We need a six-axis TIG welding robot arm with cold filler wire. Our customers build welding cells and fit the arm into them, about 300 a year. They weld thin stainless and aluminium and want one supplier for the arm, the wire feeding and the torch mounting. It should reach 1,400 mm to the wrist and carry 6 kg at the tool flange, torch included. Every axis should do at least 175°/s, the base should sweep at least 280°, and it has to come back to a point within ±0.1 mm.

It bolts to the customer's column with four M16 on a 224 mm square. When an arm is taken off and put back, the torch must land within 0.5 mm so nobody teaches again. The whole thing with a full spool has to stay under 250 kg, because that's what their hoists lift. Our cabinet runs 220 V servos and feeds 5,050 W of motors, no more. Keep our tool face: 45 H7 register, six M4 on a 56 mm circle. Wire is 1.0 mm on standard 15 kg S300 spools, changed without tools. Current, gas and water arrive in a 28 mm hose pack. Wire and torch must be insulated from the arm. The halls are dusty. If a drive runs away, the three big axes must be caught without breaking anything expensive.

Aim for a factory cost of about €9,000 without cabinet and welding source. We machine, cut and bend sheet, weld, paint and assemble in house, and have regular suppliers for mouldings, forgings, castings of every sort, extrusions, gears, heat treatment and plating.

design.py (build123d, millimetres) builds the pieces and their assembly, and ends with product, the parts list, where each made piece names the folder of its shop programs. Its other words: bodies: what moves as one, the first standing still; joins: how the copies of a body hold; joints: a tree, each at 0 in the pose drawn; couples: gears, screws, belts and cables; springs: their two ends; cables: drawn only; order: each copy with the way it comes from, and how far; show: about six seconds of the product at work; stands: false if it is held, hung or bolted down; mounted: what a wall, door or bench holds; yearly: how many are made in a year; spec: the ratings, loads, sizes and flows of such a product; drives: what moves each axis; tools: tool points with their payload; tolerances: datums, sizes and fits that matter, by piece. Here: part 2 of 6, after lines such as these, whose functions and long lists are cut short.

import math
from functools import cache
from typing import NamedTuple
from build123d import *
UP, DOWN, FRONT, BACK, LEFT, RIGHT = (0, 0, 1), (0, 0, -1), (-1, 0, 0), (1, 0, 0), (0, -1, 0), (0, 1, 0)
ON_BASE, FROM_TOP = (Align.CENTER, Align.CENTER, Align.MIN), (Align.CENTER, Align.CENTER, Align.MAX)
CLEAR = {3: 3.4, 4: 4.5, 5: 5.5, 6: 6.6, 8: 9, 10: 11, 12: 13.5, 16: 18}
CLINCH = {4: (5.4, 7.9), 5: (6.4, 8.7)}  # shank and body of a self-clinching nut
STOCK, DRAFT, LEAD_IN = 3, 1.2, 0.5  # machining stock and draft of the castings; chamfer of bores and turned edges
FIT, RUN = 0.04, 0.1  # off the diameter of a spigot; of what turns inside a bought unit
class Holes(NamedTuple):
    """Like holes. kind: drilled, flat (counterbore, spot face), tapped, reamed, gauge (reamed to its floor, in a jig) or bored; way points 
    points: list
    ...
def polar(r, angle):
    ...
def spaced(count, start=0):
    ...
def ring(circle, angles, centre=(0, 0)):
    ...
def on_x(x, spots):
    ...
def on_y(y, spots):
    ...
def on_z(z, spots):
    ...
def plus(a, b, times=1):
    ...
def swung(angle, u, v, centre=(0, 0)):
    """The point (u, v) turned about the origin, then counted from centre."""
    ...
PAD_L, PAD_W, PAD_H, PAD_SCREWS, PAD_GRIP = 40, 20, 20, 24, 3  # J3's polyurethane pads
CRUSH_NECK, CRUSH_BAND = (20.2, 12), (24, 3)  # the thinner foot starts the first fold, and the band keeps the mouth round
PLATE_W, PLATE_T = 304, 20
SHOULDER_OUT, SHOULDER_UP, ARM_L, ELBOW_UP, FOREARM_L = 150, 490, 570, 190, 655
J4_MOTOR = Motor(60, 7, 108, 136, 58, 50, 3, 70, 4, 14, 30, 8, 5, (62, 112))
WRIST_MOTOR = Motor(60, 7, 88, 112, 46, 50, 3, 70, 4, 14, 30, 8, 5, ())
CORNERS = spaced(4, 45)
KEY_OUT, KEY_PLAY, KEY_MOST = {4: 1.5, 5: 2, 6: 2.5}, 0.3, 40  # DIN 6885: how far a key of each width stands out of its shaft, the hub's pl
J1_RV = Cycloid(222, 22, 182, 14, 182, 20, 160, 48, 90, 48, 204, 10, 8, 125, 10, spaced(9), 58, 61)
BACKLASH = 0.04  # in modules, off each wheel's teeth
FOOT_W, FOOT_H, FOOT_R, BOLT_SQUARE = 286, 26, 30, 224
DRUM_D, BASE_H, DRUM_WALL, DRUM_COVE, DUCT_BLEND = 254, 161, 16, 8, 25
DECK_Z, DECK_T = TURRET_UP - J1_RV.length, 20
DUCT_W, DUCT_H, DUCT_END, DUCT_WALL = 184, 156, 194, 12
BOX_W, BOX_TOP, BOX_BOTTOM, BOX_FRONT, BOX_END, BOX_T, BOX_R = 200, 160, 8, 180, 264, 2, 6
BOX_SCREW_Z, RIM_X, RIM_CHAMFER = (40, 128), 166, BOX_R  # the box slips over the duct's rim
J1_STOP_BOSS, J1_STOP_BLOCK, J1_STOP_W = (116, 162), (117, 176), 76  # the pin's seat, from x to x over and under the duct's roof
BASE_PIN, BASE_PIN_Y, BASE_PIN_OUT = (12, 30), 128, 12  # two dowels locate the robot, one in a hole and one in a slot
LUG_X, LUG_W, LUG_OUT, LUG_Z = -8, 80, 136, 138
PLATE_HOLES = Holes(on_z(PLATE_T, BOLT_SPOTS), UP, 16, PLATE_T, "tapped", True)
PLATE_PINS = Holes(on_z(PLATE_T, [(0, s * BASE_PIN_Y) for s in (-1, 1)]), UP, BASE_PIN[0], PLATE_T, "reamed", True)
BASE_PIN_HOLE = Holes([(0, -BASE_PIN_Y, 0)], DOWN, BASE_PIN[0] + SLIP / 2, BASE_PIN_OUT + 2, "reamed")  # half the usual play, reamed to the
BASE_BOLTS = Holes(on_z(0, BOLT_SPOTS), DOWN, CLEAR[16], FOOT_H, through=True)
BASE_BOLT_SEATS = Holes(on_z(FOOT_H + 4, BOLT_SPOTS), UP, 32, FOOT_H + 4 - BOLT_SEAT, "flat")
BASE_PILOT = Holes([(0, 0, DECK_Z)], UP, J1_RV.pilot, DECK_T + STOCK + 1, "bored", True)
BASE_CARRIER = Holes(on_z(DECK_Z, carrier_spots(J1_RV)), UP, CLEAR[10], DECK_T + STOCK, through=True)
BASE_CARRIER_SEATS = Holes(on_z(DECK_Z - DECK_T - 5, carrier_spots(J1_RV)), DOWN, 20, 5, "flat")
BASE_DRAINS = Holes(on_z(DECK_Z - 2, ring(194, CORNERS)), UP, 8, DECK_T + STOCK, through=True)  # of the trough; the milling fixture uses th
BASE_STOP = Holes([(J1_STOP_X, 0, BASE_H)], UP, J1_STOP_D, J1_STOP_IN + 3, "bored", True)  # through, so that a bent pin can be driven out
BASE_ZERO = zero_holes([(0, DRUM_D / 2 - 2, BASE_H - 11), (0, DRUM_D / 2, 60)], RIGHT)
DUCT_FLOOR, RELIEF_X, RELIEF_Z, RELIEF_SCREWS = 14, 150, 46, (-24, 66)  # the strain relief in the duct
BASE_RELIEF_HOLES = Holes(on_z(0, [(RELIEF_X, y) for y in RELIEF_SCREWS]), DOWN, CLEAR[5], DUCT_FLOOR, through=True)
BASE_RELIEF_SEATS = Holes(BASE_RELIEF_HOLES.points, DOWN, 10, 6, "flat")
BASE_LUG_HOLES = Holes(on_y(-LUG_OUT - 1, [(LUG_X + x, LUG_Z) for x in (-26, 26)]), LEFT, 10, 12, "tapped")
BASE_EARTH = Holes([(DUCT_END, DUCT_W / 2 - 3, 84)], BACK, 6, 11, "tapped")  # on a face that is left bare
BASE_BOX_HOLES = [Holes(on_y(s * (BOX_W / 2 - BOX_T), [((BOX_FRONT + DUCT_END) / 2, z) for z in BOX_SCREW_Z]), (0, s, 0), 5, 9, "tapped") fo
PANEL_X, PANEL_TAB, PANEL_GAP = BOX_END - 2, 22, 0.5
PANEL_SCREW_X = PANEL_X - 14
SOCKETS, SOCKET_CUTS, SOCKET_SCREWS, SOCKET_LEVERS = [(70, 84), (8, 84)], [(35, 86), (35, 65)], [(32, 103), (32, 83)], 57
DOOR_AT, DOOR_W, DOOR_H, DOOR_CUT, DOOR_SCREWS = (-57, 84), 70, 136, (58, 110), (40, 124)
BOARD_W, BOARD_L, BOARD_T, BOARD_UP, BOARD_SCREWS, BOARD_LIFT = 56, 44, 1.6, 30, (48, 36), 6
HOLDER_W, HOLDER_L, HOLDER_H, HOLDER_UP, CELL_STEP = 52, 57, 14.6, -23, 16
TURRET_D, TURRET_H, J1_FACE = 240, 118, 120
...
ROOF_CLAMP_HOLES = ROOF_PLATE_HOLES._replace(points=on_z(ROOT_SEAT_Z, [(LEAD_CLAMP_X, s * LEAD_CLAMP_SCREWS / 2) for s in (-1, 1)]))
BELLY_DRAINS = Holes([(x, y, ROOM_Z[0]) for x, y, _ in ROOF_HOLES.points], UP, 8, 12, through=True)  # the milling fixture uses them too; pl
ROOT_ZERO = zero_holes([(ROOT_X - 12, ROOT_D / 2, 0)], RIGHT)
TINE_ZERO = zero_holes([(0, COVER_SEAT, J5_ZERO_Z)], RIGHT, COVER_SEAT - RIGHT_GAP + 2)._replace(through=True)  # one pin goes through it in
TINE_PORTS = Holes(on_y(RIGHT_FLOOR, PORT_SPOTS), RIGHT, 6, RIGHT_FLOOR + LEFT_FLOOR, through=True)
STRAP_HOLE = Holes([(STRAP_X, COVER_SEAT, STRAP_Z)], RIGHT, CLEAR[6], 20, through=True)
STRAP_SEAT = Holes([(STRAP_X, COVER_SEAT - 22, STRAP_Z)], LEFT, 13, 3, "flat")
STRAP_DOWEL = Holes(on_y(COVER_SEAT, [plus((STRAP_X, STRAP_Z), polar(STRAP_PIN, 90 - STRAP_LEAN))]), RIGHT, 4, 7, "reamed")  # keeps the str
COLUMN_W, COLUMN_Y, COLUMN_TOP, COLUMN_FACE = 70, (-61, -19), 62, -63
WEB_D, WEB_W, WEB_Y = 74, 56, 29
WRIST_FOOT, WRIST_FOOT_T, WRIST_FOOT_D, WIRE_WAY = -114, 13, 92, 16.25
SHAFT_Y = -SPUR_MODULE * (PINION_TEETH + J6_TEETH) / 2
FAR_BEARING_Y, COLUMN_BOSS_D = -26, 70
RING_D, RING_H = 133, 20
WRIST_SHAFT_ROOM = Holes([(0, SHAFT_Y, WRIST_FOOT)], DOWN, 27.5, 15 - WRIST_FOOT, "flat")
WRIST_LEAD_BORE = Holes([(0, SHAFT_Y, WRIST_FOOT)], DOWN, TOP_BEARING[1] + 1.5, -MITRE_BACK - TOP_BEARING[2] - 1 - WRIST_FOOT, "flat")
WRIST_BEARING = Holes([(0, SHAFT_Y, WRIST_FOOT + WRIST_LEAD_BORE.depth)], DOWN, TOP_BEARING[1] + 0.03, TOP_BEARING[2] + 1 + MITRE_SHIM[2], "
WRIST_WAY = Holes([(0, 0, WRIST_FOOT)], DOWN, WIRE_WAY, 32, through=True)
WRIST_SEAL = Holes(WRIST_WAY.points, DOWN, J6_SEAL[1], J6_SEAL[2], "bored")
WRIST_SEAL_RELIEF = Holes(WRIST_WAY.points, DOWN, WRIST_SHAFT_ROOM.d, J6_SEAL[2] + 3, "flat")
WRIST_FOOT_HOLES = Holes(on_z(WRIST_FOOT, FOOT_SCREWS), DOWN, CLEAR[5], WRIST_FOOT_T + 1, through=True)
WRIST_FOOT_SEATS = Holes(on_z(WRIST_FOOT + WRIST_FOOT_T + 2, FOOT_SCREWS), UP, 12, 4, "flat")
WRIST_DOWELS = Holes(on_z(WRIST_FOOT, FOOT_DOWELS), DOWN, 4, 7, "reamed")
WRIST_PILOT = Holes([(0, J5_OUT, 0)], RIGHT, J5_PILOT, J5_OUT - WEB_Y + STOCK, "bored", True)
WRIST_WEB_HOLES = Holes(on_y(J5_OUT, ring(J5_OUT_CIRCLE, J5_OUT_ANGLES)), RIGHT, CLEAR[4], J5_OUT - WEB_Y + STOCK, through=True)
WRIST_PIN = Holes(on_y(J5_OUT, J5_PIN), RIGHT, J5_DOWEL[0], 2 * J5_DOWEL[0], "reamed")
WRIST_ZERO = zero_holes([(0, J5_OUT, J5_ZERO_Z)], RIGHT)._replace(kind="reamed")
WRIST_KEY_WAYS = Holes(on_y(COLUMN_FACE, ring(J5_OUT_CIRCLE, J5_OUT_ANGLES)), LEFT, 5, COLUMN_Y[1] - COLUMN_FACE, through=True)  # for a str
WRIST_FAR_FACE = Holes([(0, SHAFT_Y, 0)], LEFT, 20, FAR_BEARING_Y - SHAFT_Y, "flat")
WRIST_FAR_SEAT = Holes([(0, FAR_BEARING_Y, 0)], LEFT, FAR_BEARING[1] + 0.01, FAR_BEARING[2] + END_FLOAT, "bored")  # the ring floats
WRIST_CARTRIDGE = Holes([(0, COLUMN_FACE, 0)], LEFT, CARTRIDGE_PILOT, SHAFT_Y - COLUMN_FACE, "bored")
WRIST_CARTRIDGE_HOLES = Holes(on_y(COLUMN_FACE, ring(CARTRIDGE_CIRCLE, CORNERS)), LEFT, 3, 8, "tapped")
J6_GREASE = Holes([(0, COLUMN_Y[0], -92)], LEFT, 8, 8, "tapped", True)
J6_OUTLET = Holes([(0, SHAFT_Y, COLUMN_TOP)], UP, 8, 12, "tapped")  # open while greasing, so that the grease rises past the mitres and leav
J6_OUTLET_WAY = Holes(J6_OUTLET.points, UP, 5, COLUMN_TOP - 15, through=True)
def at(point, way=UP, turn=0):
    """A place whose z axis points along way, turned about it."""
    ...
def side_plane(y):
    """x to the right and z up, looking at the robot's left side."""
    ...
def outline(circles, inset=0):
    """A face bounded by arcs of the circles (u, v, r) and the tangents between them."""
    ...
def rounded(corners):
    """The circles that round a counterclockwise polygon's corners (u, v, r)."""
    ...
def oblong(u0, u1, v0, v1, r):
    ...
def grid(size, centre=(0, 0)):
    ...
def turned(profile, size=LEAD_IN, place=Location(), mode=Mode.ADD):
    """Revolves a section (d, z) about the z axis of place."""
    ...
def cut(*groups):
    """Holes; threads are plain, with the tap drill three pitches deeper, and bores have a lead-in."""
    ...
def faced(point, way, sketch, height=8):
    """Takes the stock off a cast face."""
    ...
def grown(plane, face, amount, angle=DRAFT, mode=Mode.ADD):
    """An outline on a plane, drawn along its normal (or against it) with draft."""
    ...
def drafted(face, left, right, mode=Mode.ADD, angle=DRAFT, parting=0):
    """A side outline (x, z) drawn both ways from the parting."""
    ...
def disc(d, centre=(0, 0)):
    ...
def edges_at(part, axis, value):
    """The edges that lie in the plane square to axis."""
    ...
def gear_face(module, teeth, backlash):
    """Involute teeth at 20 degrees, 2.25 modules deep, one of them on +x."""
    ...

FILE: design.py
def toothed(module, teeth, z0, z1):
    """Cuts the gaps into a turned blank."""
    gaps = disc(module * (teeth + 4)) - gear_face(module, teeth, BACKLASH * module)
    extrude(gaps.moved(Location((0, 0, z0))), z1 - z0, dir=UP, mode=Mode.SUBTRACT)


def keyway(d, width, z0, z1, mode=Mode.SUBTRACT):
    """On +x: a hub's keyway, or with Mode.ADD a shaft's key."""
    with Locations((0, 0, z0)):
        Box(d / 2 + KEY_OUT[width] + KEY_PLAY * (mode == Mode.SUBTRACT), width - FIT * (mode == Mode.ADD), z1 - z0, align=(Align.MIN, Align.CENTER, Align.MIN), mode=mode)


def bent(points, thick, radius):
    """The section of a bent sheet that lies to the left of the line through the points."""
    with BuildSketch() as section:
        line = [Vector(p) for p in points]
        normals = [(b - a).normalized().rotate(Axis.Z, 90) for a, b in zip(line, line[1:])]
        other = [p + (n + m) * (thick / (1 + n.dot(m))) for p, n, m in zip(line, normals[:1] + normals, normals + normals[-1:])]
        Polygon(*line, *other[::-1], align=None)
        for p, q, n, m in zip(line[1:], other[1:], normals, normals[1:]):
            inner, outer = (q, p) if n.cross(m).Z > 0 else (p, q)
            for corner, r in ((inner, radius), (outer, radius + thick)):
                fillet(section.vertices().sort_by_distance(corner)[0], r)
    return section.face()


def pierced(sketch, plane, depth):
    """Cuts an opening through a sheet."""
    extrude(plane * sketch, depth, both=True, mode=Mode.SUBTRACT)


def slot(centre, d, travel, angle=0):
    return outline([(*plus(centre, polar(travel, angle), s), d / 2) for s in (-1, 1)])


def softened(face, r):
    """A face with its corners rounded."""
    face = face.faces()[0]
    return face.fillet_2d(r, face.vertices())


def pad_seat(stop, near, far):
    """What the cutter takes off before a stop's seat, between two places along it, as (x, z)."""
    return Face(Wire.make_polygon([stop.seat(near), stop.seat(far), stop.seat(far, -8), stop.seat(near, -8)]))


# ================================================================ base
@cache
def base_skin():
    """The casting's outside, with its stock; it is drawn upward from its underside."""
    floor, rise = Plane.XY.offset(-STOCK), math.tan(math.radians(DRAFT))
    with BuildPart() as foot:
        grown(floor, outline(oblong(-FOOT_W / 2, FOOT_W / 2, -FOOT_W / 2, FOOT_W / 2, FOOT_R)), FOOT_H + STOCK)
        fillet(edges_at(foot, "Z", FOOT_H), 4)
        grown(floor, disc(DRUM_D + 2 * FOOT_H * rise), BASE_H + 2 * STOCK)
        fillet([e for e in edges_at(foot, "Z", FOOT_H) if e.is_closed], DRUM_COVE)
    with BuildPart() as duct:
        y = DUCT_W / 2 + 3
        x = math.ceil(math.sqrt((DRUM_D / 2 + DUCT_BLEND) ** 2 - (y + DUCT_BLEND) ** 2))
        grown(floor, outline([(0, 0, DRUM_D / 2 - 1), (x, -y - DUCT_BLEND, -DUCT_BLEND), (BOX_FRONT - 8, 8 - y, 8), (BOX_FRONT - 8, y - 8, 8), (x, y + DUCT_BLEND, -DUCT_BLEND)]), DUCT_H + STOCK)
        fillet(edges_at(duct, "Z", DUCT_H), 4)
    with BuildPart() as rim:
        grown(floor, outline(oblong(RIM_X, DUCT_END + 2 * STOCK - 0.5, -BOX_W / 2 - 4, BOX_W / 2 + 4, 4)), BASE_H + 2 * STOCK)
    with BuildPart() as skin:
        add([foot.part, duct.part, rim.part])
        grown(floor, outline(oblong(LUG_X - LUG_W / 2 - 3, LUG_X + LUG_W / 2 + 3, -LUG_OUT - 3, -DRUM_D / 2 + 18, 9)), BASE_H + 2 * STOCK)
        grown(Plane.XY.offset(DUCT_H - 2), outline(oblong(*J1_STOP_BOSS, -J1_STOP_W / 2, J1_STOP_W / 2, 10)), BASE_H + STOCK - DUCT_H + 2)
        # the trough in which the heads of the reducer's screws go round
        turned([(J1_RV.carrier + 8, DECK_Z - 2), (J1_RV.flange + 2, DECK_Z - 2), (J1_RV.flange + 5, BASE_H + 5), (0, BASE_H + 5), (0, DECK_Z + STOCK), (J1_RV.carrier + 6, DECK_Z + STOCK)], 0, mode=Mode.SUBTRACT)
    return skin.part


@cache
def base_core():
    """The room under the deck and the duct to the connector box, with the core's prints"""
    room, roof = DRUM_D - 2 * DRUM_WALL, DECK_Z - DECK_T - STOCK
    with BuildPart() as core:
        turned([(0, -30), (room + 1, -30), (room + 4, -STOCK), (room - 2, roof - 6), (room - 14, roof), (J1_RV.pilot - 6, roof), (J1_RV.pilot - 8, BASE_H), (0, BASE_H)], 0)
        duct = rounded([(60, DUCT_FLOOR, 6), (DUCT_END + 40, DUCT_FLOOR, 6), (DUCT_END + 36, DUCT_H - DUCT_WALL, 6), (DRUM_D / 2 - 2, DUCT_H - DUCT_WALL, 6), (DRUM_D / 2 - 2, roof - 2, 6), (60, roof - 2, 6)])
        extrude(side_plane(0) * outline(duct), DUCT_W / 2 - DUCT_WALL, both=True)
        boss = oblong(*J1_STOP_BLOCK, -J1_STOP_W / 2, J1_STOP_W / 2, 8)
        extrude(Plane.XY.offset(BASE_H - BASE_STOP.depth) * outline(boss), BASE_STOP.depth, dir=UP, mode=Mode.SUBTRACT)
    return core.part


def box_seat():
    """The rim that the connector box slips over, as (y, z)"""
    y, z = BOX_W / 2 - BOX_T, BOX_TOP - BOX_T
    return Face(Wire.make_polygon([(-y, -10), (y, -10), (y, z - RIM_CHAMFER), (y - RIM_CHAMFER, z), (RIM_CHAMFER - y, z), (-y, z - RIM_CHAMFER)]))


def base_slot():
    return Plane.XY.offset(BASE_PIN_HOLE.depth) * slot((0, BASE_PIN_Y), BASE_PIN_HOLE.d, 1, 90)


def make_base():
    with BuildPart() as base:
        add(base_skin())
        add(base_core(), mode=Mode.SUBTRACT)
        faced((0, 0, 0), DOWN, disc(2 * FOOT_W))
        faced((0, 0, BASE_H), UP, disc(2 * FOOT_W))
        faced((0, 0, DECK_Z), UP, disc(J1_RV.carrier + 20))
        faced((DUCT_END, 0, 0), BACK, disc(2 * FOOT_W), 12)
        faced((RIM_X - 2, 0, 0), BACK, disc(2 * FOOT_W) - box_seat(), 40)
        cut(BASE_BOLTS, BASE_BOLT_SEATS, BASE_PILOT, BASE_CARRIER, BASE_CARRIER_SEATS, BASE_DRAINS, BASE_STOP, BASE_LUG_HOLES, BASE_EARTH, *BASE_BOX_HOLES)
        cut(BASE_PIN_HOLE, BASE_ZERO, BASE_RELIEF_HOLES, BASE_RELIEF_SEATS)
        extrude(base_slot(), BASE_PIN_HOLE.depth, dir=DOWN, mode=Mode.SUBTRACT)
    return base.part


# ================================================================ turret
def leg_section(z, x0, x1, y0, y1):
    """Widest at the parting, with draft to both sides."""
    lean = math.tan(math.radians(2))
    corners = [(x0, 0, 20), (x0 - y0 * lean, y0, 5), (x1 + y0 * lean, y0, 5), (x1, 0, 20), (x1 - y1 * lean, y1, 9), (x0 + y1 * lean, y1, 9)]
    return Plane.XY.offset(z) * outline(rounded(corners))


@cache
def turret_skin():
    """The casting's outside, with its stock; it is parted at y = 0."""
    half = TURRET_D / 2
    with BuildPart() as drum:
        with Locations((0, 0, -10)):
            Cylinder(half, TURRET_H + 11.5, align=ON_BASE)
        fillet(edges_at(drum, "Z", TURRET_H + 1.5), 8)
        drafted(outline(oblong(-TURRET_D, TURRET_D, -STOCK - 2, TURRET_H + 1, 5)), -half - 5, half + 5, Mode.INTERSECT, 1)
    with BuildPart() as ledge:
        drafted(outline(oblong(LEDGE_X[0] - 2, LEDGE_X[1] + 2, LEDGE_Z - 2, J1_FACE + STOCK + 2, 9)), -LEDGE_OUT, 6)
        fillet(edges_at(ledge, "Y", -LEDGE_OUT), 5)
        x, z, length, height = LEDGE_PAD
        grown(side_plane(2 - LEDGE_OUT), outline([(x + s * (length - height) / 2, z, height / 2) for s in (-1, 1)]), 8, 8)
        fillet(edges_at(ledge, "Y", -LEDGE_OUT - 6), 2)
    with BuildPart() as cheek:
        drafted(disc(CHEEK_D, CHEEK), CHEEK_LEFT - STOCK, CHEEK_RIGHT + STOCK)
        fillet(edges_at(cheek, "Y", CHEEK_LEFT - STOCK), 8)
        for a in spaced(4):
            with Locations(at((CHEEK[0], CHEEK_LEFT - STOCK, CHEEK[1]), RIGHT, a)):
                add(cheek_recess(ribbed=a % 180 == 0), mode=Mode.SUBTRACT)
    with BuildPart() as dog:
        extrude(Plane.YZ.offset(-DOG_OUT - 5) * outline(rounded([(-DOG_W / 2 - 1, -10, 1), (DOG_W / 2 + 1, -10, 1), (DOG_W / 2, DOG_H, 17), (-DOG_W / 2, DOG_H, 17)])), 40, dir=BACK)
        drafted(outline(oblong(-DOG_OUT, 0, -STOCK - 1, TURRET_H, 1)), -DOG_W, DOG_W, Mode.INTERSECT)
    with BuildPart() as leg:
        add(Solid.make_loft([leg_section(*row).outer_wire() for row in LEG]))
        drafted(outline(oblong(-2 * SHOULDER_OUT, 0, LEG[0][0] + 2, CHEEK[1], 1)), -half, half, Mode.INTERSECT)
        grown(side_plane(LEG[0][4]), outline(rounded(LEG_POCKET)), LEG[0][4] - SWEEP_Y, 4, Mode.SUBTRACT)
        add(horn())
        grown(side_plane(HORN_Y[1]), disc(2 * SWEEP_R + 3, CHEEK), HORN_Y[1] - SWEEP_Y, 1.05, Mode.SUBTRACT)
    with BuildPart() as foot:
        add(drum.part)
        add(dog.part)
        fillet(foot.edges(Select.NEW).filter_by(lambda e: e.center().Z > 0), TURRET_BLEND)
    with BuildPart() as skin:
        add(leg.part)
        add(cheek.part)
        fillet(skin.edges(Select.NEW).filter_by(lambda e: e.center().Y < -1), TURRET_BLEND)
        add([foot.part, ledge.part])
        drafted(eye_outline(), *EYE_Y, angle=2)
    return skin.part


def eye_outline():
    """The lifting eye, with its coves on the cheek's rim, as (x, z)."""
    x = EYE_W / 2 + EYE_COVE
    half = [(x + 9, CHEEK_D / 2 - 12, 2), (x, round(math.sqrt((CHEEK_D / 2 + EYE_COVE) ** 2 - x ** 2)) - 1, -EYE_COVE), (EYE_W / 2 - 6, EYE_TOP - 6, 6)]
    return outline([(CHEEK[0] + s * u, CHEEK[1] + v, r) for s in (1, -1) for u, v, r in half[::s]])


def horn():
    """The buttress behind the cheek that carries J2's rear crush sleeve"""
    outer, inner = (J2_BACK_STOP.seat(J2_BACK_STOP.out + reach, -STOCK) for reach in (CRUSH_BAND[0] / 2, -66))
    side = rounded([(HORN_FOOT[0] - 14, HORN_FOOT[1], 4), (*HORN_FOOT, 6), (outer[0], HORN_KNEE, 30), (*outer, 2), (*inner, 4), (inner[0] - 6, HORN_KNEE - 30, 6)])
    slope = Face(Wire.make_polygon([(30, HORN_FOOT[1] - 5), (HORN_Y[1] + 5, HORN_FOOT[1] - 5), (HORN_Y[1] + 5, HORN_KNEE)]))
    with BuildPart() as buttress:
        drafted(outline(side), *HORN_Y, angle=1)
        extrude(Plane.YZ * slope, SHOULDER_OUT, both=True, mode=Mode.SUBTRACT)
    return buttress.part


def bracket_seat():
    """The harness bracket's seat in the drum's roof, as (x, y)"""
    return outline([(*swung(BRACKET_ANGLE - 90, u, v, BRACKET_AT), r) for u, v, r in oblong(-90, 10, -15, 15, 10)])


@cache
def cheek_recess(ribbed):
    """One of the four hollows between the cheek's rim and the motor's pad; two ribs cross the front and the rear one."""
    edge, r = CHEEK_PAD / 2, CHEEK_RECESS_D / 2
    with BuildPart() as recess:
        with BuildSketch() as lens:
            Circle(r)
            with Locations((edge, 0)):
                Rectangle(r, 2 * r, align=(Align.MIN, Align.CENTER), mode=Mode.INTERSECT)
            if ribbed:
                with GridLocations(0, CHEEK_RIB_STEP, 1, 2):
                    Rectangle(2 * r, CHEEK_RIB, mode=Mode.SUBTRACT)
            fillet(lens.vertices(), 4)
        extrude(amount=9, taper=8)
    return recess.part


@cache
def turret_cores():
    """The gear room along J1 and the reducer's room along J2, each with its prints"""
    with BuildPart() as gears:
        turned([(0, -46), (GEAR_ROOM_D, -40), (GEAR_ROOM_D, GEAR_ROOM_H - 6), (GEAR_ROOM_D - 12, GEAR_ROOM_H), (J1_SEAL[1] - 6, GEAR_ROOM_H), (J1_SEAL[1] - 6, J1_FACE + 30), (0, J1_FACE + 34)], 0)
    with BuildPart() as reducer:
        room, pilot = CHEEK_ROOM.d - 2 * STOCK, CHEEK_PILOT.d - 2 * STOCK
        turned([(0, CHEEK_LEFT - 25), (J2_SEAL[1] - 8, CHEEK_LEFT - 25), (J2_SEAL[1] - 6, -26), (pilot - 8, -26), (pilot, -22), (pilot, J2_SEAT + STOCK), (room, J2_SEAT + STOCK), (room + 1, CHEEK_RIGHT + STOCK), (room - 2, CHEEK_RIGHT + 30), (0, CHEEK_RIGHT + 30)], 0, at((CHEEK[0], 0, CHEEK[1]), RIGHT))
    return gears.part, reducer.part


def make_turret():
    with BuildPart() as turret:
        add(turret_skin())
        add(list(turret_cores()), mode=Mode.SUBTRACT)
        faced((0, 0, 0), DOWN, disc(2 * TURRET_D))
        extrude(Plane.XY.offset(J1_FACE) * outline(oblong(LEDGE_X[0] - 2.5, LEDGE_X[1] + 20, -LEDGE_OUT - 20, 20, 5)), 8, dir=UP, mode=Mode.SUBTRACT)
        extrude(Plane.XY.offset(BRACKET_Z) * bracket_seat(), 8, dir=UP, mode=Mode.SUBTRACT)
        extrude(side_plane(HORN_SEAT_Y) * pad_seat(J2_BACK_STOP, 140, 190), HORN_Y[1], dir=RIGHT, mode=Mode.SUBTRACT)
        faced((CHEEK[0], CHEEK_LEFT, CHEEK[1]), LEFT, disc(CHEEK_D + 10))
        faced((CHEEK[0], CHEEK_RIGHT, CHEEK[1]), RIGHT, disc(CHEEK_D + 6))
        cut(TURRET_PILOT, TURRET_CASE, TURRET_BEARING, TURRET_SEAL, TURRET_J1_PILOT, TURRET_PINION_ROOM, TURRET_SHAFT_ROOM, TURRET_J1_SCREWS, TURRET_BRACKET_HOLES, TURRET_ZERO)
        cut(CHEEK_ROOM, CHEEK_PILOT, CHEEK_CASE, HORN_HOLES, CHEEK_MOTOR_PILOT, CHEEK_SEAL, CHEEK_SCREWS, CHEEK_EYE)
        cut(LEDGE_HOLES, J1_PORTS, J1_GREASE, J2_GREASE, J2_DRAIN, *GREASE_WAYS)
    return turret.part


# ================================================================ lower arm
def arm_bays():
    """The pockets between the ribs, as (x, z); the first and the last follow the hubs' arcs."""
    bays = [outline(rounded([(x, z, RIB / 2 + 4) for x, z in bay]), RIB / 2 - 0.5) for bay in ARM_BAYS + ARM_SIDE_BAYS + [[(-x, z) for x, z in bay[::-1]] for bay in ARM_SIDE_BAYS]]
    for k, r, centre in ((0, BAY_ARCS[0], (0, 0)), (len(ARM_BAYS) - 1, BAY_ARCS[1], TOP_HUB)):
        box = bays[k].bounding_box()
        bays[k] = softened(Face(Wire.make_polygon([(box.min.X, box.min.Y), (box.max.X, box.min.Y), (box.max.X, box.max.Y), (box.min.X, box.max.Y)])) - disc(2 * r, centre), 4)
    return bays


def arc_pad(radii, reach, centre):
    """The part of a ring about centre that lies inside the polygon reach, as (x, z)."""
    return softened((disc(2 * radii[1], centre) - disc(2 * radii[0], centre)) & Face(Wire.make_polygon([plus(centre, p) for p in reach])), 5)


def stop_finger():
    """The lobe behind the J2 hub, whose finger reaches past the cheek's rim and carries the forward crush sleeve."""
    finger, gusset = ([J2_FRONT_STOP.seat(out, under) for out, under in corners] for corners in (FINGER, FINGER_GUSSET))
    with BuildPart() as lobe:
        drafted(softened(Face(Wire.make_polygon(finger)) & disc(2 * FINGER_TIP), 4), FINGER_Y, ARM_PARTING + 2, angle=1, parting=ARM_PARTING)
        grown(side_plane(0), disc(2 * FINGER_R + 1), -GUSSET_Y, 1, Mode.SUBTRACT)
        drafted(softened(Face(Wire.make_polygon(gusset)), 4), GUSSET_Y - 1, ARM_PARTING + 2, angle=1, parting=ARM_PARTING)
    return lobe.part


def stop_anvil():
    """On the rear flank."""
    near, far = (swung(ANVIL_ANGLE, r, -0.3) for r in ANVIL_R)
    side = rounded([(*far, 3), (*ANVIL_BACK, 1), (ANVIL_BACK[0], near[1], 1), (*near, 1)])
    drafted(outline(side), ANVIL_Y, ARM_PARTING + 2, angle=1, parting=ARM_PARTING)

def stop_lobe():
    """Behind the J3 hub."""
    side = rounded([(*swung(LOBE_ANGLE, u, v, TOP_HUB), r) for u, v, r in ((66, 0.6, 2), (56, -62, 2), (LOBE_R + 2, -26, 12), (LOBE_R + 2, 0.6, 3))])
    drafted(outline(side), LOBE_Y, ARM_PARTING + 2, angle=1, parting=ARM_PARTING)


def stop_notch():
    """In the front flank under the J3 hub."""
    wedge = Face(Wire.make_polygon([swung(NOTCH_ANGLE, u, v, TOP_HUB) for u, v in ((60, 1.2), (60, -70), (125, -70), (125, 1.2))]))
    grown(side_plane(HUB_FACE), softened(wedge - disc(TOP_HUB_D + 0.4, TOP_HUB), 3), HUB_FACE - NOTCH_Y, 1.2, Mode.SUBTRACT)


@cache
def arm_skin():
    """The casting's outside, with its stock; it is parted near its back."""
    with BuildSketch() as side:
        with Locations((0, ARM_L / 2)):
            Rectangle(WAIST_W, ARM_L)
        Circle(HUB_D / 2)
        with Locations(TOP_HUB):
            Circle(TOP_HUB_D / 2)
        fillet([v for v in side.vertices() if abs(abs(v.X) - WAIST_W / 2) < 1e-6], ARM_BLEND)
    with BuildSketch() as bow:
        with BuildLine():
            Spline(*ARM_BOW, tangents=[(0, 1), (0, 1)])
            Polyline(ARM_BOW[-1], (0, ARM_BOW[-1][1]), (0, ARM_BOW[0][1]), ARM_BOW[0])
        make_face()
    with BuildPart() as skin:
        drafted(side.face(), HUB_FACE - 5, ARM_BACK + STOCK, angle=1, parting=ARM_PARTING)
        fillet(edges_at(skin, "Y", ARM_BACK + STOCK), 8)
        extrude(Plane.YZ.offset(-HUB_D) * bow.face(), 2 * HUB_D, dir=BACK, mode=Mode.SUBTRACT)
        fillet(skin.faces().filter_by(GeomType.EXTRUSION).edges(), 3)
        for d, centre, y in ((HUB_D - 12, (0, 0), HUB_FACE), (TOP_HUB_D - 12, TOP_HUB, J3_OUT)):
            grown(side_plane(y + 14), disc(d, centre), 14 + STOCK, 2)
        near, far, half = CRESCENT
        grown(side_plane(CRESCENT_Y + 10), arc_pad((near, far), [(0, 0), polar(2 * far, 90 - half), polar(2 * far, 90 + half)], (0, 0)), 10, 8)
        grown(side_plane(J3_OUT + 13), arc_pad(TOP_PAD_R, [(-TOP_PAD_W / 2, -TOP_HUB_D), (TOP_PAD_W / 2, -TOP_HUB_D), (TOP_PAD_W / 2, 0), (-TOP_PAD_W / 2, 0)], TOP_HUB), 12, 8)
        for bay in arm_bays():
            grown(side_plane(HUB_FACE), bay, HUB_FACE - ARM_FLOOR, 1, Mode.SUBTRACT)
        grown(side_plane(HUB_FACE), outline(oblong(*MIDDLE_BAY, 4.5)), HUB_FACE - MIDDLE_FLOOR, 1, Mode.SUBTRACT)
        add(stop_finger())
        stop_anvil()
        stop_lobe()
        stop_notch()
        turned([(0, 0), (ARM_J2_ROOM.d - 4, 0), (ARM_J2_ROOM.d - 7, J2_OUT - STOCK), (0, J2_OUT - STOCK)], 0, at((0, 0, 0), RIGHT), Mode.SUBTRACT)
    return skin.part


@cache
def arm_cores():
    """The pockets for the carriers' screws and those in the neck and the stop's lobe, each with its print"""
    cores = []
    for d, z, y in ((HUB_POCKET_D, 0, J2_OUT), (TOP_POCKET_D, ARM_L, J3_OUT)):
        floor = y + HUB_WEB + STOCK
        with BuildPart() as core:
            turned([(0, floor), (d - 10, floor), (d - 2, floor + 4), (d, ARM_BACK + STOCK), (d - 3, ARM_BACK + 45), (0, ARM_BACK + 45)], 0, at((0, 0, z), RIGHT))
        cores.append(core.part)
    for corners in (oblong(*NECK_POCKET, 12), FINGER_POCKET):
        with BuildPart() as core:
            for reach in (ARM_BACK + STOCK - NECK_FLOOR, -45):
                grown(side_plane(ARM_BACK + STOCK), outline(corners), reach, 2)
        cores.append(core.part)
    return cores


def make_lower_arm():
    with BuildPart() as arm:
        add(arm_skin())
        add(arm_cores(), mode=Mode.SUBTRACT)
        faced((0, ARM_BACK, 0), RIGHT, disc(3 * ARM_L))
        faced((0, HUB_FACE, 0), LEFT, disc(HUB_D + 10))
        faced((0, J3_OUT, ARM_L), LEFT, disc(TOP_HUB_D + 10))
        cut(ARM_J2_ROOM, ARM_J2_RING, ARM_J3_RING, ARM_J2_PILOT, ARM_J3_PILOT, ARM_J2_HOLES, ARM_J3_HOLES, ARM_J2_SEATS, ARM_J3_SEATS, *ARM_PULLERS, ARM_EYE, ARM_SPOOL_HOLES, ARM_CLAMP_HOLES)
        extrude(side_plane(HUB_FACE) * pad_seat(J2_FRONT_STOP, 70, 150), HUB_FACE, dir=LEFT, mode=Mode.SUBTRACT)
        cut(*ARM_PINS, ARM_J2_ZERO, ARM_J3_ZERO, FINGER_HOLES)
    return arm.part


# ================================================================ elbow
def belt_room(grow=0):
    """Round the two J4 pulleys, as (y, z)."""
    return outline([(*J4_AXIS, 53 + grow), (*J4_AT, 24 + grow)])


def j4_head():
    return outline([(*J4_AXIS, J4_HUB_D / 2), (*J4_AT, J4_BOSS_D / 2)])


def junction_opening(grow=0):
    return outline([(*c, 15 + grow) for c in JUNCTIONS])


def elbow_cover_outline(grow=0):
    front, low, high = JUNCTION_SCREWS
    return outline([(*JUNCTIONS[1], 21), (*low, 6), (*JUNCTIONS[0], 21), (*high, 6), (*front, 6)], -grow)


def stop_lug():
    """Between J3's two stop pads, with its stock, as (x, z)"""
    back, front = J3_STOPS
    near, far = (r - 3 for r in J3_LUG_R)
    return outline(rounded([(*back.seat(near + 1, -STOCK), 3), (*back.seat(far + 4, -STOCK), 3), (*front.seat(far + 4, -STOCK), 3), (*front.seat(near + 1, -STOCK), 3)]))


@cache
def elbow_skin():
    """The casting's outside, with its stock; it is parted at y = 0."""
    r, top = ELBOW_D / 2, SHELF_Z + STOCK
    chin_x, chin_z, chin_top = CHIN
    side = [(0, 0, r), (r - 6, top - 6, 6), (NECK_X[1] + 10, top + 14, -14), (NECK_X[1] - 10, 145, 6), (NECK_X[0] + 6, 145, 6), (NECK_X[0] - 4, chin_top + 4, -4), (chin_x + 7, chin_top - 7, 7), (chin_x + 7, chin_z + 4, 7)]
    with BuildPart() as strut:
        drafted(outline(side), ELBOW_LEFT, STRUT_RIGHT, angle=1)
        fillet(edges_at(strut, "Y", ELBOW_LEFT), 3)
        for seat in (disc(ELBOW_D - 2), elbow_cover_outline()):
            grown(side_plane(STRUT_RIGHT), seat, STRUT_RIGHT - ELBOW_RIGHT - STOCK, 2)
        grown(side_plane(STRUT_RIGHT), stop_lug(), STRUT_RIGHT - J3_STOP_Y - PAD_L / 2, 1)
    with BuildPart() as flange:
        with Locations(at((J4_FACE - 10, *J4_AXIS), BACK)):
            Cylinder(J4_FLANGE_D / 2, 40, align=ON_BASE, rotation=(0, 0, 90))
        drafted(outline(oblong(J4_FACE - STOCK - 1, J4_FACE + J4_WALL + 9, 0, 2 * ELBOW_UP, 5)), -POST_Y - 5, POST_Y + 5, Mode.INTERSECT, 1)
    with BuildPart() as head:
        extrude(Plane.YZ.offset(J4_FACE - 10) * j4_head(), 60, dir=BACK)
        drafted(outline(oblong(J4_FACE - STOCK - 1, J4_BACK + STOCK + 1, 0, 2 * ELBOW_UP, 5)), -130, POST_Y + 5, Mode.INTERSECT, 1)
    with BuildPart() as skin:
        add([strut.part, flange.part, head.part])
        grown(side_plane(ELBOW_LEFT + 2), outline(oblong(-43, 43, -43, 43, 8)), ELBOW_LEFT + 2 - J3_FACE + STOCK, 5)
        grown(side_plane(40), outline(oblong(POST_X - 17, POST_X + 17, ELBOW_UP - 28, ELBOW_UP + 28, 6)), 40 - POST_Y - STOCK, 2)
        for z in (-55, -45):  # stiffening beads under the motor
            grown(side_plane(ELBOW_LEFT + 1), outline([(-32, z - 5, 3), (32, z - 5, 3)]), 3.5, 12)
    return skin.part


@cache
def elbow_cores():
    """The J3 reducer's room, the J4 belt's room and the harness's junction, each with its prints"""
    with BuildPart() as reducer:
        room, pilot = ELBOW_ROOM.d - 2 * STOCK, ELBOW_PILOT.d - 2 * STOCK
        turned([(0, J3_FACE - 25), (J3_SEAL[1] - 8, J3_FACE - 25), (J3_SEAL[1] - 6, -44), (pilot - 8, -44), (pilot, -40), (pilot, J3_SEAT + STOCK), (room, J3_SEAT + STOCK), (room + 1, ELBOW_RIGHT + STOCK), (room - 2, ELBOW_RIGHT + 30), (0, ELBOW_RIGHT + 30)], 0, at((0, 0, 0), RIGHT))
    with BuildPart() as belt:
        extrude(Plane.YZ.offset(J4_FACE + J4_WALL) * belt_room(), 70, dir=BACK)
        with Locations(at((J4_FACE - 35, *J4_AXIS), BACK)):
            Cylinder(J4_HUB[1] / 2 + 4, 60, align=ON_BASE, rotation=(0, 0, 90))
        drafted(outline(oblong(J4_FACE - 30, J4_BACK + 32, 0, 2 * ELBOW_UP, 5)), -130, POST_Y, Mode.INTERSECT, 2)
    with BuildPart() as junction:
        room = rounded([(-200, 67, 6), (-72, -31, 10), (-72, 67, 6)])
        extrude(side_plane(ELBOW_LEFT + 10) * outline(room), STRUT_RIGHT - ELBOW_LEFT - 24, dir=RIGHT)
        grown(side_plane(20), junction_opening(1), -50, 2)
    return reducer.part, belt.part, junction.part


def shelf():
    """The feeder's seat, as (x, y)."""
    return outline(oblong(NECK_X[1] + 12, ELBOW_D, -ELBOW_D, ELBOW_D, 5))


def make_elbow_housing():
    with BuildPart() as elbow:
        add(elbow_skin())
        add(list(elbow_cores()), mode=Mode.SUBTRACT)
        for seat in (disc(ELBOW_D), elbow_cover_outline(0.5)):
            extrude(side_plane(ELBOW_RIGHT) * seat, 8, dir=RIGHT, mode=Mode.SUBTRACT)
        for stop in J3_STOPS:
            extrude(side_plane(stop.y - PAD_L / 2 - 2) * pad_seat(stop, 70, 120), PAD_L + 10, dir=RIGHT, mode=Mode.SUBTRACT)
        faced((0, J3_FACE, 0), LEFT, disc(ELBOW_D))
        faced((CHIN[0] + STOCK, 0, CHIN[1]), FRONT, disc(2 * ELBOW_D))  # where the runner is cut off
        faced((POST_X, POST_Y, ELBOW_UP), RIGHT, disc(90))
        faced((0, 0, SHELF_Z), UP, shelf(), 14)
        extrude(Plane.YZ.offset(J4_FACE) * outline(oblong(-140, 110, CHIN[2] + 5, 2 * ELBOW_UP, 5)), 8, dir=FRONT, mode=Mode.SUBTRACT)
        extrude(Plane.YZ.offset(J4_BACK) * outline(oblong(-140, 110, 110, 2 * ELBOW_UP, 5)), 8, dir=BACK, mode=Mode.SUBTRACT)
        cut(ELBOW_ROOM, ELBOW_PILOT, ELBOW_CASE, ELBOW_COVER_HOLES, *LUG_HOLES, ELBOW_ZERO, ELBOW_POST_HOLES, ELBOW_MOTOR_PILOT, ELBOW_SEAL, ELBOW_SCREWS, ELBOW_LEADS, ELBOW_SPARE)
        cut(ELBOW_COLLAR_PILOT, ELBOW_J4_CASE, ELBOW_PLATE_HOLES, ELBOW_J4_COVER_HOLES, ELBOW_SIGHT, ELBOW_FEEDER_HOLES, ELBOW_RISER, J3_GREASE, J3_DRAIN, *J3_GREASE_WAYS)
    return elbow.part


# ================================================================ forearm
def plate_seat(centre):
    """Room for a motor plate and its travel, as (x, z)."""
    return outline([(centre[0] + x + math.copysign(2, x), centre[1] + z, r + 1) for x, z, r in MOTOR_PLATE])


def motor_window(centre):
    (x, z), (length, height) = centre, WINDOW
    return outline(oblong(x - length / 2, x + length / 2, z - height / 2, z + height / 2, 7))


@cache
def forearm_skin():
    """The casting's outside, with its stock; it is parted at y = 0."""
    tines = []
    for s, side, cover, floor in ((-1, LEFT_TINE, LEFT_COVER, LEFT_FLOOR), (1, RIGHT_TINE, RIGHT_COVER, RIGHT_FLOOR)):
        with BuildPart() as tine:
            grown(side_plane(0), outline(side, -1.5), -s * SIDE, 1)
            fillet(edges_at(tine, "Y", s * SIDE), 5)
            grown(side_plane(s * (SIDE - 8)), outline(cover, 0.5), -s * (COVER_SEAT + STOCK - SIDE + 8), 2)
            grown(side_plane(s * (COVER_SEAT + STOCK)), outline(cover, RIM_W), s * (COVER_SEAT + STOCK - floor), 2, Mode.SUBTRACT)
        tines.append(tine.part)
    with BuildPart() as root:
        with Locations(at((ROOT_X - ROOT_T - 10, 0, 0), BACK)):
            Cylinder(ROOT_D / 2, ROOT_T + 20, align=ON_BASE, rotation=(0, 0, 90))
        drafted(outline(oblong(ROOT_X - ROOT_T - 2, ROOT_X + STOCK + 1, -ROOT_D, ROOT_D, 5)), -ROOT_D, ROOT_D, Mode.INTERSECT, 1)
    with BuildPart() as skin:
        add([*tines, root.part])
        grown(side_plane(RIGHT_GAP - 4), outline(oblong(STRAP_X - 14, -50, STRAP_Z - 14, STRAP_Z + 14, 4)), RIGHT_GAP - 4 - COVER_SEAT - STOCK, 1.5)
    return skin.part


@cache
def forearm_cores():
    """The fork's gap with the wire's trough, and the motors' room with its windows; each with its prints."""
    half = ROOM_W / 2
    with BuildPart() as fork:
        gap = rounded([(-120, LEFT_GAP, 5), (CROTCH_X - 2, LEFT_GAP, 26), (CROTCH_X, 0, 100), (CROTCH_X - 2, RIGHT_GAP, 26), (-120, RIGHT_GAP, 5)])
        extrude(Plane.XY.offset(-160) * outline(gap), 270, dir=UP)
        trough = rounded([(150, -half, 5), (ROOT_BOSS_X - STOCK - 2, -half, 8), (ROOT_BOSS_X - STOCK, 0, 100), (ROOT_BOSS_X - STOCK - 2, RIGHT_GAP, 8), (150, RIGHT_GAP, 5)])
        extrude(Plane.XY.offset(ROOF_Z) * outline(trough), 135, dir=UP)
        extrude(Plane.XY.offset(ROOF_Z) * outline(oblong(SOCKET_PLATE_X[0], ROOT_X, -SIDE, SIDE, 5)), STOCK, dir=UP, mode=Mode.SUBTRACT)
        extrude(side_plane(RIGHT_GAP - 1) * outline(oblong(STRAP_X - 25, -64.5, -20, 40, 4)), COVER_SEAT - 20 - RIGHT_GAP + 1, dir=RIGHT)
        extrude(side_plane(RIGHT_GAP - 1) * outline(rounded(TINE_HOLLOW)), 10, dir=RIGHT)
        drafted(outline(oblong(-112, ROOT_X, -145, 92, 10)), -SIDE, SIDE, Mode.INTERSECT, 2)
        grown(side_plane(RIGHT_GAP + 1), disc(J5_FLANGE + 4), 5, 10, Mode.SUBTRACT)
    with BuildPart() as room:
        x0, x1 = ROOM_X
        side = rounded([(x0, ROOM_Z[0], 10), (x1 - 3, ROOM_Z[0], 45), (x1 - 3, ROOM_Z[1], 6), (x0, ROOM_Z[1], 6)])
        extrude(side_plane(-half) * outline(side), ROOM_W, dir=RIGHT)
        for s, centre in ((-1, J6_AT), (1, J5_AT)):
            extrude(side_plane(s * (half - 2)) * motor_window(centre), PLATE_SEAT + 2 - half, dir=(0, s, 0))
            grown(side_plane(s * PLATE_SEAT), motor_window(centre), -s * 45, 2)
    return fork.part, room.part


def make_forearm():
    with BuildPart() as forearm:
        add(forearm_skin())
        add(list(forearm_cores()), mode=Mode.SUBTRACT)
        faced((ROOT_X, 0, 0), BACK, disc(2 * ROOT_D))
        for s, centre in ((-1, J6_AT), (1, J5_AT)):
            extrude(side_plane(s * COVER_SEAT) * outline(oblong(-120, ROOT_X - ROOT_T - 3, -150, 100, 5)), 8, dir=(0, s, 0), mode=Mode.SUBTRACT)
            extrude(side_plane(s * PLATE_SEAT) * plate_seat(centre), 30, dir=(0, s, 0), mode=Mode.SUBTRACT)
        extrude(Plane.XY.offset(ROOT_SEAT_Z) * root_seat(), 80, dir=UP, mode=Mode.SUBTRACT)
        cut(ROOT_PILOT, ROOT_WAY, ROOT_HOLES, ROOT_DOWEL_HOLE, TINE_BEARING, TINE_ROOM, TINE_PILOT, TINE_CASE, *TINE_COVER_HOLES, *TINE_PLATE_HOLES, TINE_PORTS, STRAP_HOLE, STRAP_SEAT, STRAP_DOWEL, ROOT_ZERO, TINE_ZERO)
        cut(ROOF_HOLES, ROOF_PLATE_HOLES, ROOF_CLAMP_HOLES, BELLY_DRAINS)
    return forearm.part


def root_seat():
    """Where the cutter faces the root's wall for the screw heads, and the roof for socket plate and lead clamp, as (x, y)"""
    return outline(oblong(SOCKET_PLATE_X[0] - 14, ROOT_BOSS_X, -ROOT_BOSS_D / 2, ROOT_BOSS_D / 2, 10))


@cache
def belt_cover_skin(s):
    """From its joint face, outward along s * y, with its stock."""
    rim = LEFT_COVER if s < 0 else RIGHT_COVER
    with BuildPart() as crown:
        grown(side_plane(s * (COVER_FLANGE - 1)), outline(rim, RIM_W - 1), -s * (COVER_H - COVER_FLANGE + 1), 15)
        fillet(edges_at(crown, "Y", s * COVER_H), 4)
    with BuildPart() as cover:
        grown(side_plane(-s * 2), outline(rim), -s * (COVER_FLANGE + 2), 3)
        fillet(edges_at(cover, "Y", s * COVER_FLANGE), 2)
        add(crown.part)
    return cover.part


@cache
def belt_cover_core(s):
    """The cover's hollow, with its print."""
    with BuildPart() as core:
        for reach in (-s * (COVER_H - COVER_WALL + 2), s * 20):
            grown(side_plane(-s * 2), outline(LEFT_COVER if s < 0 else RIGHT_COVER, RIM_W + 2), reach, 12)
    return core.part


def belt_cover_holes(s):
    """The screws' seats, their holes, and on the right the way for J5's mastering pin."""
    spots, way = LEFT_COVER_SCREWS if s < 0 else RIGHT_COVER_SCREWS, (0, s, 0)
    gauge = [Holes([(0, COVER_FLANGE, J5_ZERO_Z)], way, 6, COVER_FLANGE, through=True)] * (s > 0)
    return Holes(on_y(s * COVER_H, spots), way, 8, COVER_H - COVER_FLANGE + 1, "flat"), Holes(on_y(s * COVER_FLANGE, spots), way, CLEAR[4], COVER_FLANGE, through=True), *gauge


def belt_cover(s):
    with BuildPart() as cover:
        add(belt_cover_skin(s))
        add(belt_cover_core(s), mode=Mode.SUBTRACT)
        faced((0, 0, 0), (0, -s, 0), disc(2 * FOREARM_L))
        cut(*belt_cover_holes(s))
    return cover.part


def make_j6_belt_cover():
    return belt_cover(-1)


def make_j5_belt_cover():
    return belt_cover(1)


# ================================================================ wrist
def lens(half, y0, y1, r):
    """A plan (x, y) that is widest at the parting x = 0."""
    lean = half * math.tan(math.radians(1.5))
    return outline(rounded([(-half, y0 + lean, r), (0, y0, 30), (half, y0 + lean, r), (half, y1 - lean, r), (0, y1, 30), (-half, y1 - lean, r)]))


def roofed(z0, z1):
    """A block between two heights, with draft from the parting x = 0."""
    reach = WRIST_FOOT_D
    lean = reach * math.tan(math.radians(DRAFT))
    section = Face(Wire.make_polygon([(-reach, 0, z0 + lean), (0, 0, z0), (reach, 0, z0 + lean), (reach, 0, z1 - lean), (0, 0, z1), (-reach, 0, z1 - lean)]))
    extrude(section, reach, both=True, mode=Mode.INTERSECT)


@cache
def wrist_casting():
    """With its stock; it is parted at x = 0."""
    foot_top = WRIST_FOOT + WRIST_FOOT_T
    with BuildPart() as column:
        for way in (-1, 1):
            grown(Plane.YZ, outline(oblong(*COLUMN_Y, WRIST_FOOT - 1, COLUMN_TOP, 11)), way * COLUMN_W / 2, 1.5)
        fillet(edges_at(column, "X", COLUMN_W / 2) + edges_at(column, "X", -COLUMN_W / 2), 9)
    with BuildPart() as web:
        extrude(side_plane(WEB_Y - 10) * disc(WEB_D), 30, dir=RIGHT)
        extrude(side_plane(WEB_Y - 10) * outline(oblong(-WEB_W / 2, WEB_W / 2, WRIST_FOOT + 2, 0, 1)), 30, dir=RIGHT)
        extrude(Plane.XY * lens(WEB_D / 2 + 4, WEB_Y - 2.5, J5_OUT + 2.5, 1), 2 * WEB_D, both=True, mode=Mode.INTERSECT)
    with BuildPart() as foot:
        plan = [(0, 0, WRIST_FOOT_D / 2), (-39, -36, 11), (0, -10, 55), (39, -36, 11)]
        extrude(Plane.XY.offset(WRIST_FOOT - 10) * outline(plan), 30, dir=UP)
        roofed(WRIST_FOOT - STOCK, foot_top + 0.5)
    with BuildPart() as boss:
        turned([(0, 0), (COLUMN_BOSS_D - 2, 0), (COLUMN_BOSS_D - 4, 14), (0, 14)], 0, at((0, COLUMN_FACE + 8, 0), LEFT))
        extrude(lens(WEB_D / 2, COLUMN_FACE - STOCK, 0, 1), WEB_D, both=True, mode=Mode.INTERSECT)
    with BuildPart() as far_boss:
        turned([(0, 0), (28, 0), (25, 10), (0, 10)], 0, at((0, COLUMN_Y[1] - 3, 0), RIGHT))
        extrude(lens(WEB_D / 2, SHAFT_Y, COLUMN_Y[1] + 4, 1), WEB_D, both=True, mode=Mode.INTERSECT)
    with BuildPart() as wrist:
        add([column.part, web.part, foot.part, boss.part, far_boss.part])
        turned([(0, foot_top - 4), (62, foot_top - 4), (54, foot_top + 8), (40, foot_top + 16), (0, foot_top + 17)], 0)
    return wrist.part

def make_wrist_housing():
    with BuildPart() as wrist:
        add(wrist_casting())
        faced((0, 0, WRIST_FOOT), DOWN, disc(2 * RING_D))
        faced((0, J5_OUT, 0), RIGHT, disc(2 * RING_D + 20))
        faced((0, COLUMN_FACE, 0), LEFT, disc(COLUMN_BOSS_D + 2))
        extrude(Plane.XY.offset(-WEB_D / 2) * outline(oblong(-WEB_D, WEB_D, 0, WEB_Y, 5)), 2 * WEB_D, dir=UP, mode=Mode.SUBTRACT)
        cut(WRIST_SHAFT_ROOM, WRIST_LEAD_BORE, WRIST_BEARING, WRIST_WAY, WRIST_SEAL, WRIST_SEAL_RELIEF, WRIST_FOOT_HOLES, WRIST_FOOT_SEATS, WRIST_DOWELS, WRIST_PILOT, WRIST_WEB_HOLES, WRIST_CARTRIDGE, WRIST_CARTRIDGE_HOLES, J6_GREASE)
        cut(WRIST_FAR_FACE, WRIST_FAR_SEAT, WRIST_KEY_WAYS, WRIST_PIN, WRIST_ZERO, J6_OUTLET, J6_OUTLET_WAY)
    return wrist.part


# ================================================================ sheet metal
def pedestal_outline():
    return outline(oblong(-PLATE_W / 2, PLATE_W / 2, -PLATE_W / 2, PLATE_W / 2, 10))


def make_pedestal_plate():
    with BuildPart() as plate:
        extrude(pedestal_outline(), PLATE_T, dir=UP)
        cut(PLATE_HOLES, PLATE_PINS)
    return plate.part


BOX_HOLES, BOX_HOLE_D = [(x, z) for x in ((BOX_FRONT + DUCT_END) / 2, PANEL_SCREW_X) for z in BOX_SCREW_Z], 6


def make_connector_box():
    half = BOX_W / 2
    with BuildPart() as box:
        extrude(Plane.YZ.offset(BOX_FRONT) * bent([(half, BOX_BOTTOM), (half, BOX_TOP), (-half, BOX_TOP), (-half, BOX_BOTTOM)], BOX_T, BOX_R), BOX_END - BOX_FRONT, dir=BACK)
        for spot in BOX_HOLES:
            pierced(disc(BOX_HOLE_D, spot), side_plane(0), BOX_W)
    return box.part


PANEL_HALF, PANEL_TOP, PANEL_FLOOR = BOX_W / 2 - BOX_T, BOX_TOP - BOX_T - PANEL_GAP, PANEL_X - DUCT_END - 1
PANEL_BEND = 2 * BOX_T  # from a flange's outer face to where its bend begins
TAB_LOW, TAB_HIGH, PANEL_FLAT = BOX_BOTTOM + PANEL_BEND + 2, PANEL_TOP - BOX_R - 1, PANEL_HALF - PANEL_BEND - 3
PANEL_SOCKET_HOLES = Holes(on_x(PANEL_X, [p for c, size in zip(SOCKETS, SOCKET_SCREWS) for p in grid(size, c)]), BACK, CLINCH[4][0], BOX_T, "reamed", True)
PANEL_DOOR_HOLES = Holes(on_x(PANEL_X, grid(DOOR_SCREWS, DOOR_AT)), BACK, CLINCH[4][0], BOX_T, "reamed", True)
PANEL_TAB_HOLES = [Holes(on_y(s * PANEL_HALF, [(PANEL_SCREW_X, z) for z in BOX_SCREW_Z]), (0, s, 0), CLINCH[5][0], BOX_T, "reamed", True) for s in (-1, 1)]


def panel_openings():
    return [outline(oblong(y - w / 2, y + w / 2, z - h / 2, z + h / 2, 2)) for (y, z), (w, h) in [*zip(SOCKETS, SOCKET_CUTS), (DOOR_AT, DOOR_CUT)]]


def make_connector_panel():
    with BuildPart() as panel:
        tabs = [(PANEL_X - PANEL_TAB, -PANEL_HALF), (PANEL_X, -PANEL_HALF), (PANEL_X, PANEL_HALF), (PANEL_X - PANEL_TAB, PANEL_HALF)]
        extrude(Plane.XY.offset(TAB_LOW) * bent(tabs, BOX_T, BOX_T), TAB_HIGH - TAB_LOW, dir=UP)
        extrude(side_plane(-PANEL_FLAT) * bent([(PANEL_X - PANEL_FLOOR, BOX_BOTTOM), (PANEL_X, BOX_BOTTOM), (PANEL_X, PANEL_TOP)], BOX_T, BOX_T), 2 * PANEL_FLAT, dir=RIGHT)
        for opening in panel_openings():
            pierced(opening, Plane.YZ.offset(PANEL_X), 4)
        cut(PANEL_SOCKET_HOLES, PANEL_DOOR_HOLES, *PANEL_TAB_HOLES)
    return panel.part


# The door's z axis points into the box, and its y axis down.
BOARD_SPOTS, HOLDER_SPOTS = grid(BOARD_SCREWS, (0, -BOARD_UP)), [(s * CELL_STEP / 2, -HOLDER_UP) for s in (-1, 1)]
DOOR_STANDOFFS = Holes(on_z(BOX_T, BOARD_SPOTS), UP, 4.2, BOX_T, "reamed", True)
DOOR_HOLES = [(p, CLEAR[4]) for p in grid(DOOR_SCREWS)] + [(p, CLEAR[3]) for p in HOLDER_SPOTS]


def door_outline():
    return outline(oblong(-DOOR_W / 2, DOOR_W / 2, -DOOR_H / 2, DOOR_H / 2, 5))


def make_battery_door():
    with BuildPart() as door:
        extrude(door_outline(), BOX_T, dir=UP)
        for spot, d in DOOR_HOLES:
            pierced(disc(d, spot), Plane.XY, 5)
        cut(DOOR_STANDOFFS)
    return door.part


def make_battery_board():
    """Joins the three cells through diodes and feeds the encoders through a fuse"""
    with BuildPart() as board:
        with BuildSketch():
            Rectangle(BOARD_W, BOARD_L)
            with Locations(*grid(BOARD_SCREWS)):
                Circle(1.6, mode=Mode.SUBTRACT)
        extrude(amount=BOARD_T)
    return board.part


JUNCTION_THREAD, JUNCTION_HOLE = 20, 20.4


def make_elbow_cover():
    """Carries the two trunks' glands"""
    with BuildPart() as cover:
        extrude(elbow_cover_outline(), BOX_T, dir=UP)
        for spots, d in ((JUNCTIONS, JUNCTION_HOLE), (JUNCTION_SCREWS, CLEAR[4])):
            for spot in spots:
                pierced(disc(d, spot), Plane.XY, 5)
    return cover.part


TENSION = 1.5  # a wrist motor's plate slides this far each way
J4_HOOK_D, J4_HOOK = 6, plus(J4_AT, polar(37.5, J4_ANGLE))  # for the spring balance that tensions the belt, in line with the pulleys
J4_PLATE_THREADS = Holes(on_z(J4_PLATE_T, ring(J4_MOTOR.circle, CORNERS, J4_AT)), UP, 4, J4_PLATE_T, "tapped", True)
MOTOR_PLATE_THREADS = Holes(on_z(MOTOR_PLATE_T, ring(WRIST_MOTOR.circle, CORNERS)), UP, 4, MOTOR_PLATE_T, "tapped", True)


def j4_head_side(edge, side):
    """The part of the J4 head's outline on one side of y = edge."""
    return softened(j4_head() & Face(Wire.make_polygon([(edge, 0), (edge + side * ELBOW_UP, 0), (edge + side * ELBOW_UP, 2 * ELBOW_UP), (edge, 2 * ELBOW_UP)][::side])), 3)


def j4_plate_shapes():
    """The outline, then the openings."""
    return [j4_head_side(J4_PLATE_EDGE, -1), disc(J4_MOTOR.pilot + 0.3, J4_AT), disc(J4_HOOK_D, J4_HOOK), *(slot(p, CLEAR[4], J4_TENSION, J4_ANGLE) for p in J4_PLATE_SPOTS)]


def j4_cover_shapes():
    return [j4_head_side(J4_PLATE_EDGE + J4_TENSION + 0.5, 1), disc(LINER_D + 3, J4_AXIS), *(disc(CLEAR[4], p) for p in J4_COVER_SPOTS)]


def feeder_foot(grow=0):
    """As (x, y)."""
    return outline(oblong(-60, 56, -60, 34, 8), -grow)


def feeder_pad_shapes():
    return [feeder_foot(2), *(disc(BUSH_D + 0.2, p) for p in FEEDER_SCREWS)]


def motor_plate_shapes():
    return [outline(MOTOR_PLATE), disc(WRIST_MOTOR.pilot + 0.3), *(slot(p, CLEAR[4], TENSION) for p in MOTOR_PLATE_SCREWS)]


def keyed_hole(grow=0):
    """A wrist socket's thread, with its flat toward -x."""
    return disc(LEAD_SOCKET_D + 2 * grow) & outline(oblong(-LEAD_SOCKET_FLAT - grow, LEAD_SOCKET_D, -LEAD_SOCKET_D, LEAD_SOCKET_D, 1))


def socket_plate_shapes():
    holes = [softened(keyed_hole(0.1), 0.5).moved(Location(p)) for p in LEAD_SOCKET_SPOTS]
    return [outline(oblong(*SOCKET_PLATE_X, -SOCKET_PLATE_W / 2, SOCKET_PLATE_W / 2, 5)), *holes, *(disc(CLEAR[4], p) for p in SOCKET_PLATE_SPOTS)]


def plate(shapes, thick, *threads):
    with BuildPart() as flat:
        extrude(shapes[0], thick, dir=UP)
        for opening in shapes[1:]:
            pierced(opening, Plane.XY, 2 * thick)
        cut(*threads)
    return flat.part


def make_j4_motor_plate():
    return plate(j4_plate_shapes(), J4_PLATE_T, J4_PLATE_THREADS)


def make_j4_belt_cover():
    """Stays put when the motor's plate slides"""
    return plate(j4_cover_shapes(), BOX_T)


def make_j4_foam_strip():
    """Fills the slit between the motor's plate and the belt cover; drawn as squeezed"""
    near, far = J4_PLATE_EDGE, J4_PLATE_EDGE + J4_TENSION + 0.5
    slit = Face(Wire.make_polygon([(near, 0), (far, 0), (far, 2 * ELBOW_UP), (near, 2 * ELBOW_UP)]))
    return plate([(j4_head() & slit).faces()[0]], J4_PLATE_T)


def make_socket_plate():
    """Each wrist motor's socket is clamped in it between collar and nut, and its flat keeps it from turning"""
    return plate(socket_plate_shapes(), BOX_T)


def make_feeder_pad():
    """With the bushes round its screws, it insulates the feeder and the wire from the robot"""
    return plate(feeder_pad_shapes(), FEEDER_PAD_T)


@cache
def make_wrist_motor_plate():
    return plate(motor_plate_shapes(), MOTOR_PLATE_T, MOTOR_PLATE_THREADS)


class Bar(NamedTuple):
    """A flat bar along x with its end bent up."""
    start: float
    end: float
    leg: float
    width: float
    thick: float
    radius: float
    hole: float  # height of the hole in the leg
    bore: float = CLEAR[6]
    side: float = 0


POST = Bar(-26, POST_TOP - ELBOW_UP, POST_REACH - POST_Y, POST_W, POST_T, 15, POST_CLAMP - POST_Y)  # with the bend radius that this bar needs
STRAP = Bar(-12, STRAP_TOP - STRAP_Z, 38, STRAP_W, STRAP_T, 10, 26)
OUTLET = Bar(100, OUTLET_OUT, OUTLET_Y - ARM_BACK + 18, OUTLET_W, SPOOL_PLATE_T, 6, OUTLET_Y - ARM_BACK, 12.5, OUTLET_SIDE)
BRACKET = Bar(-51, 0, BRACKET_RISE + CLAMP_SCREWS / 2 + 10, 25, 5, 6, BRACKET_RISE - CLAMP_SCREWS / 2, 5)
BRACKET_THREADS = Holes(on_x(BRACKET.end, [(0, BRACKET_RISE + s * CLAMP_SCREWS / 2) for s in (-1, 1)]), BACK, BRACKET.bore, BRACKET.thick, "tapped", True)
POST_SPOTS = [(p[2] - ELBOW_UP, 0) for p in ELBOW_POST_HOLES.points]
STRAP_THREAD = Holes([(0, 0, STRAP_T)], UP, 6, STRAP_T, "tapped", True)
STRAP_PIN_HOLE = Holes([(STRAP_PIN, 0, STRAP_T)], UP, 4.1, STRAP_T, through=True)
SPOOL_PLATE_SPOTS = ring(SPOOL_CIRCLE, [a + OUTLET_ANGLE for a in CORNERS]) + ring(SPINDLE_CIRCLE, spaced(4, CASE_TURN))


def bar(b):
    extrude(side_plane(b.side - b.width / 2) * bent([(b.start, 0), (b.end, 0), (b.end, b.leg)], b.thick, b.radius), b.width, dir=RIGHT)
    pierced(disc(b.bore, (b.side, b.hole)), Plane.YZ.offset(b.end), 10)


def make_hose_post():
    with BuildPart() as post:
        bar(POST)
        for spot in POST_SPOTS:
            pierced(disc(CLEAR[6], spot), Plane.XY, 10)
    return post.part


def make_hose_strap():
    with BuildPart() as strap:
        bar(STRAP)
        cut(STRAP_THREAD, STRAP_PIN_HOLE)
    return strap.part
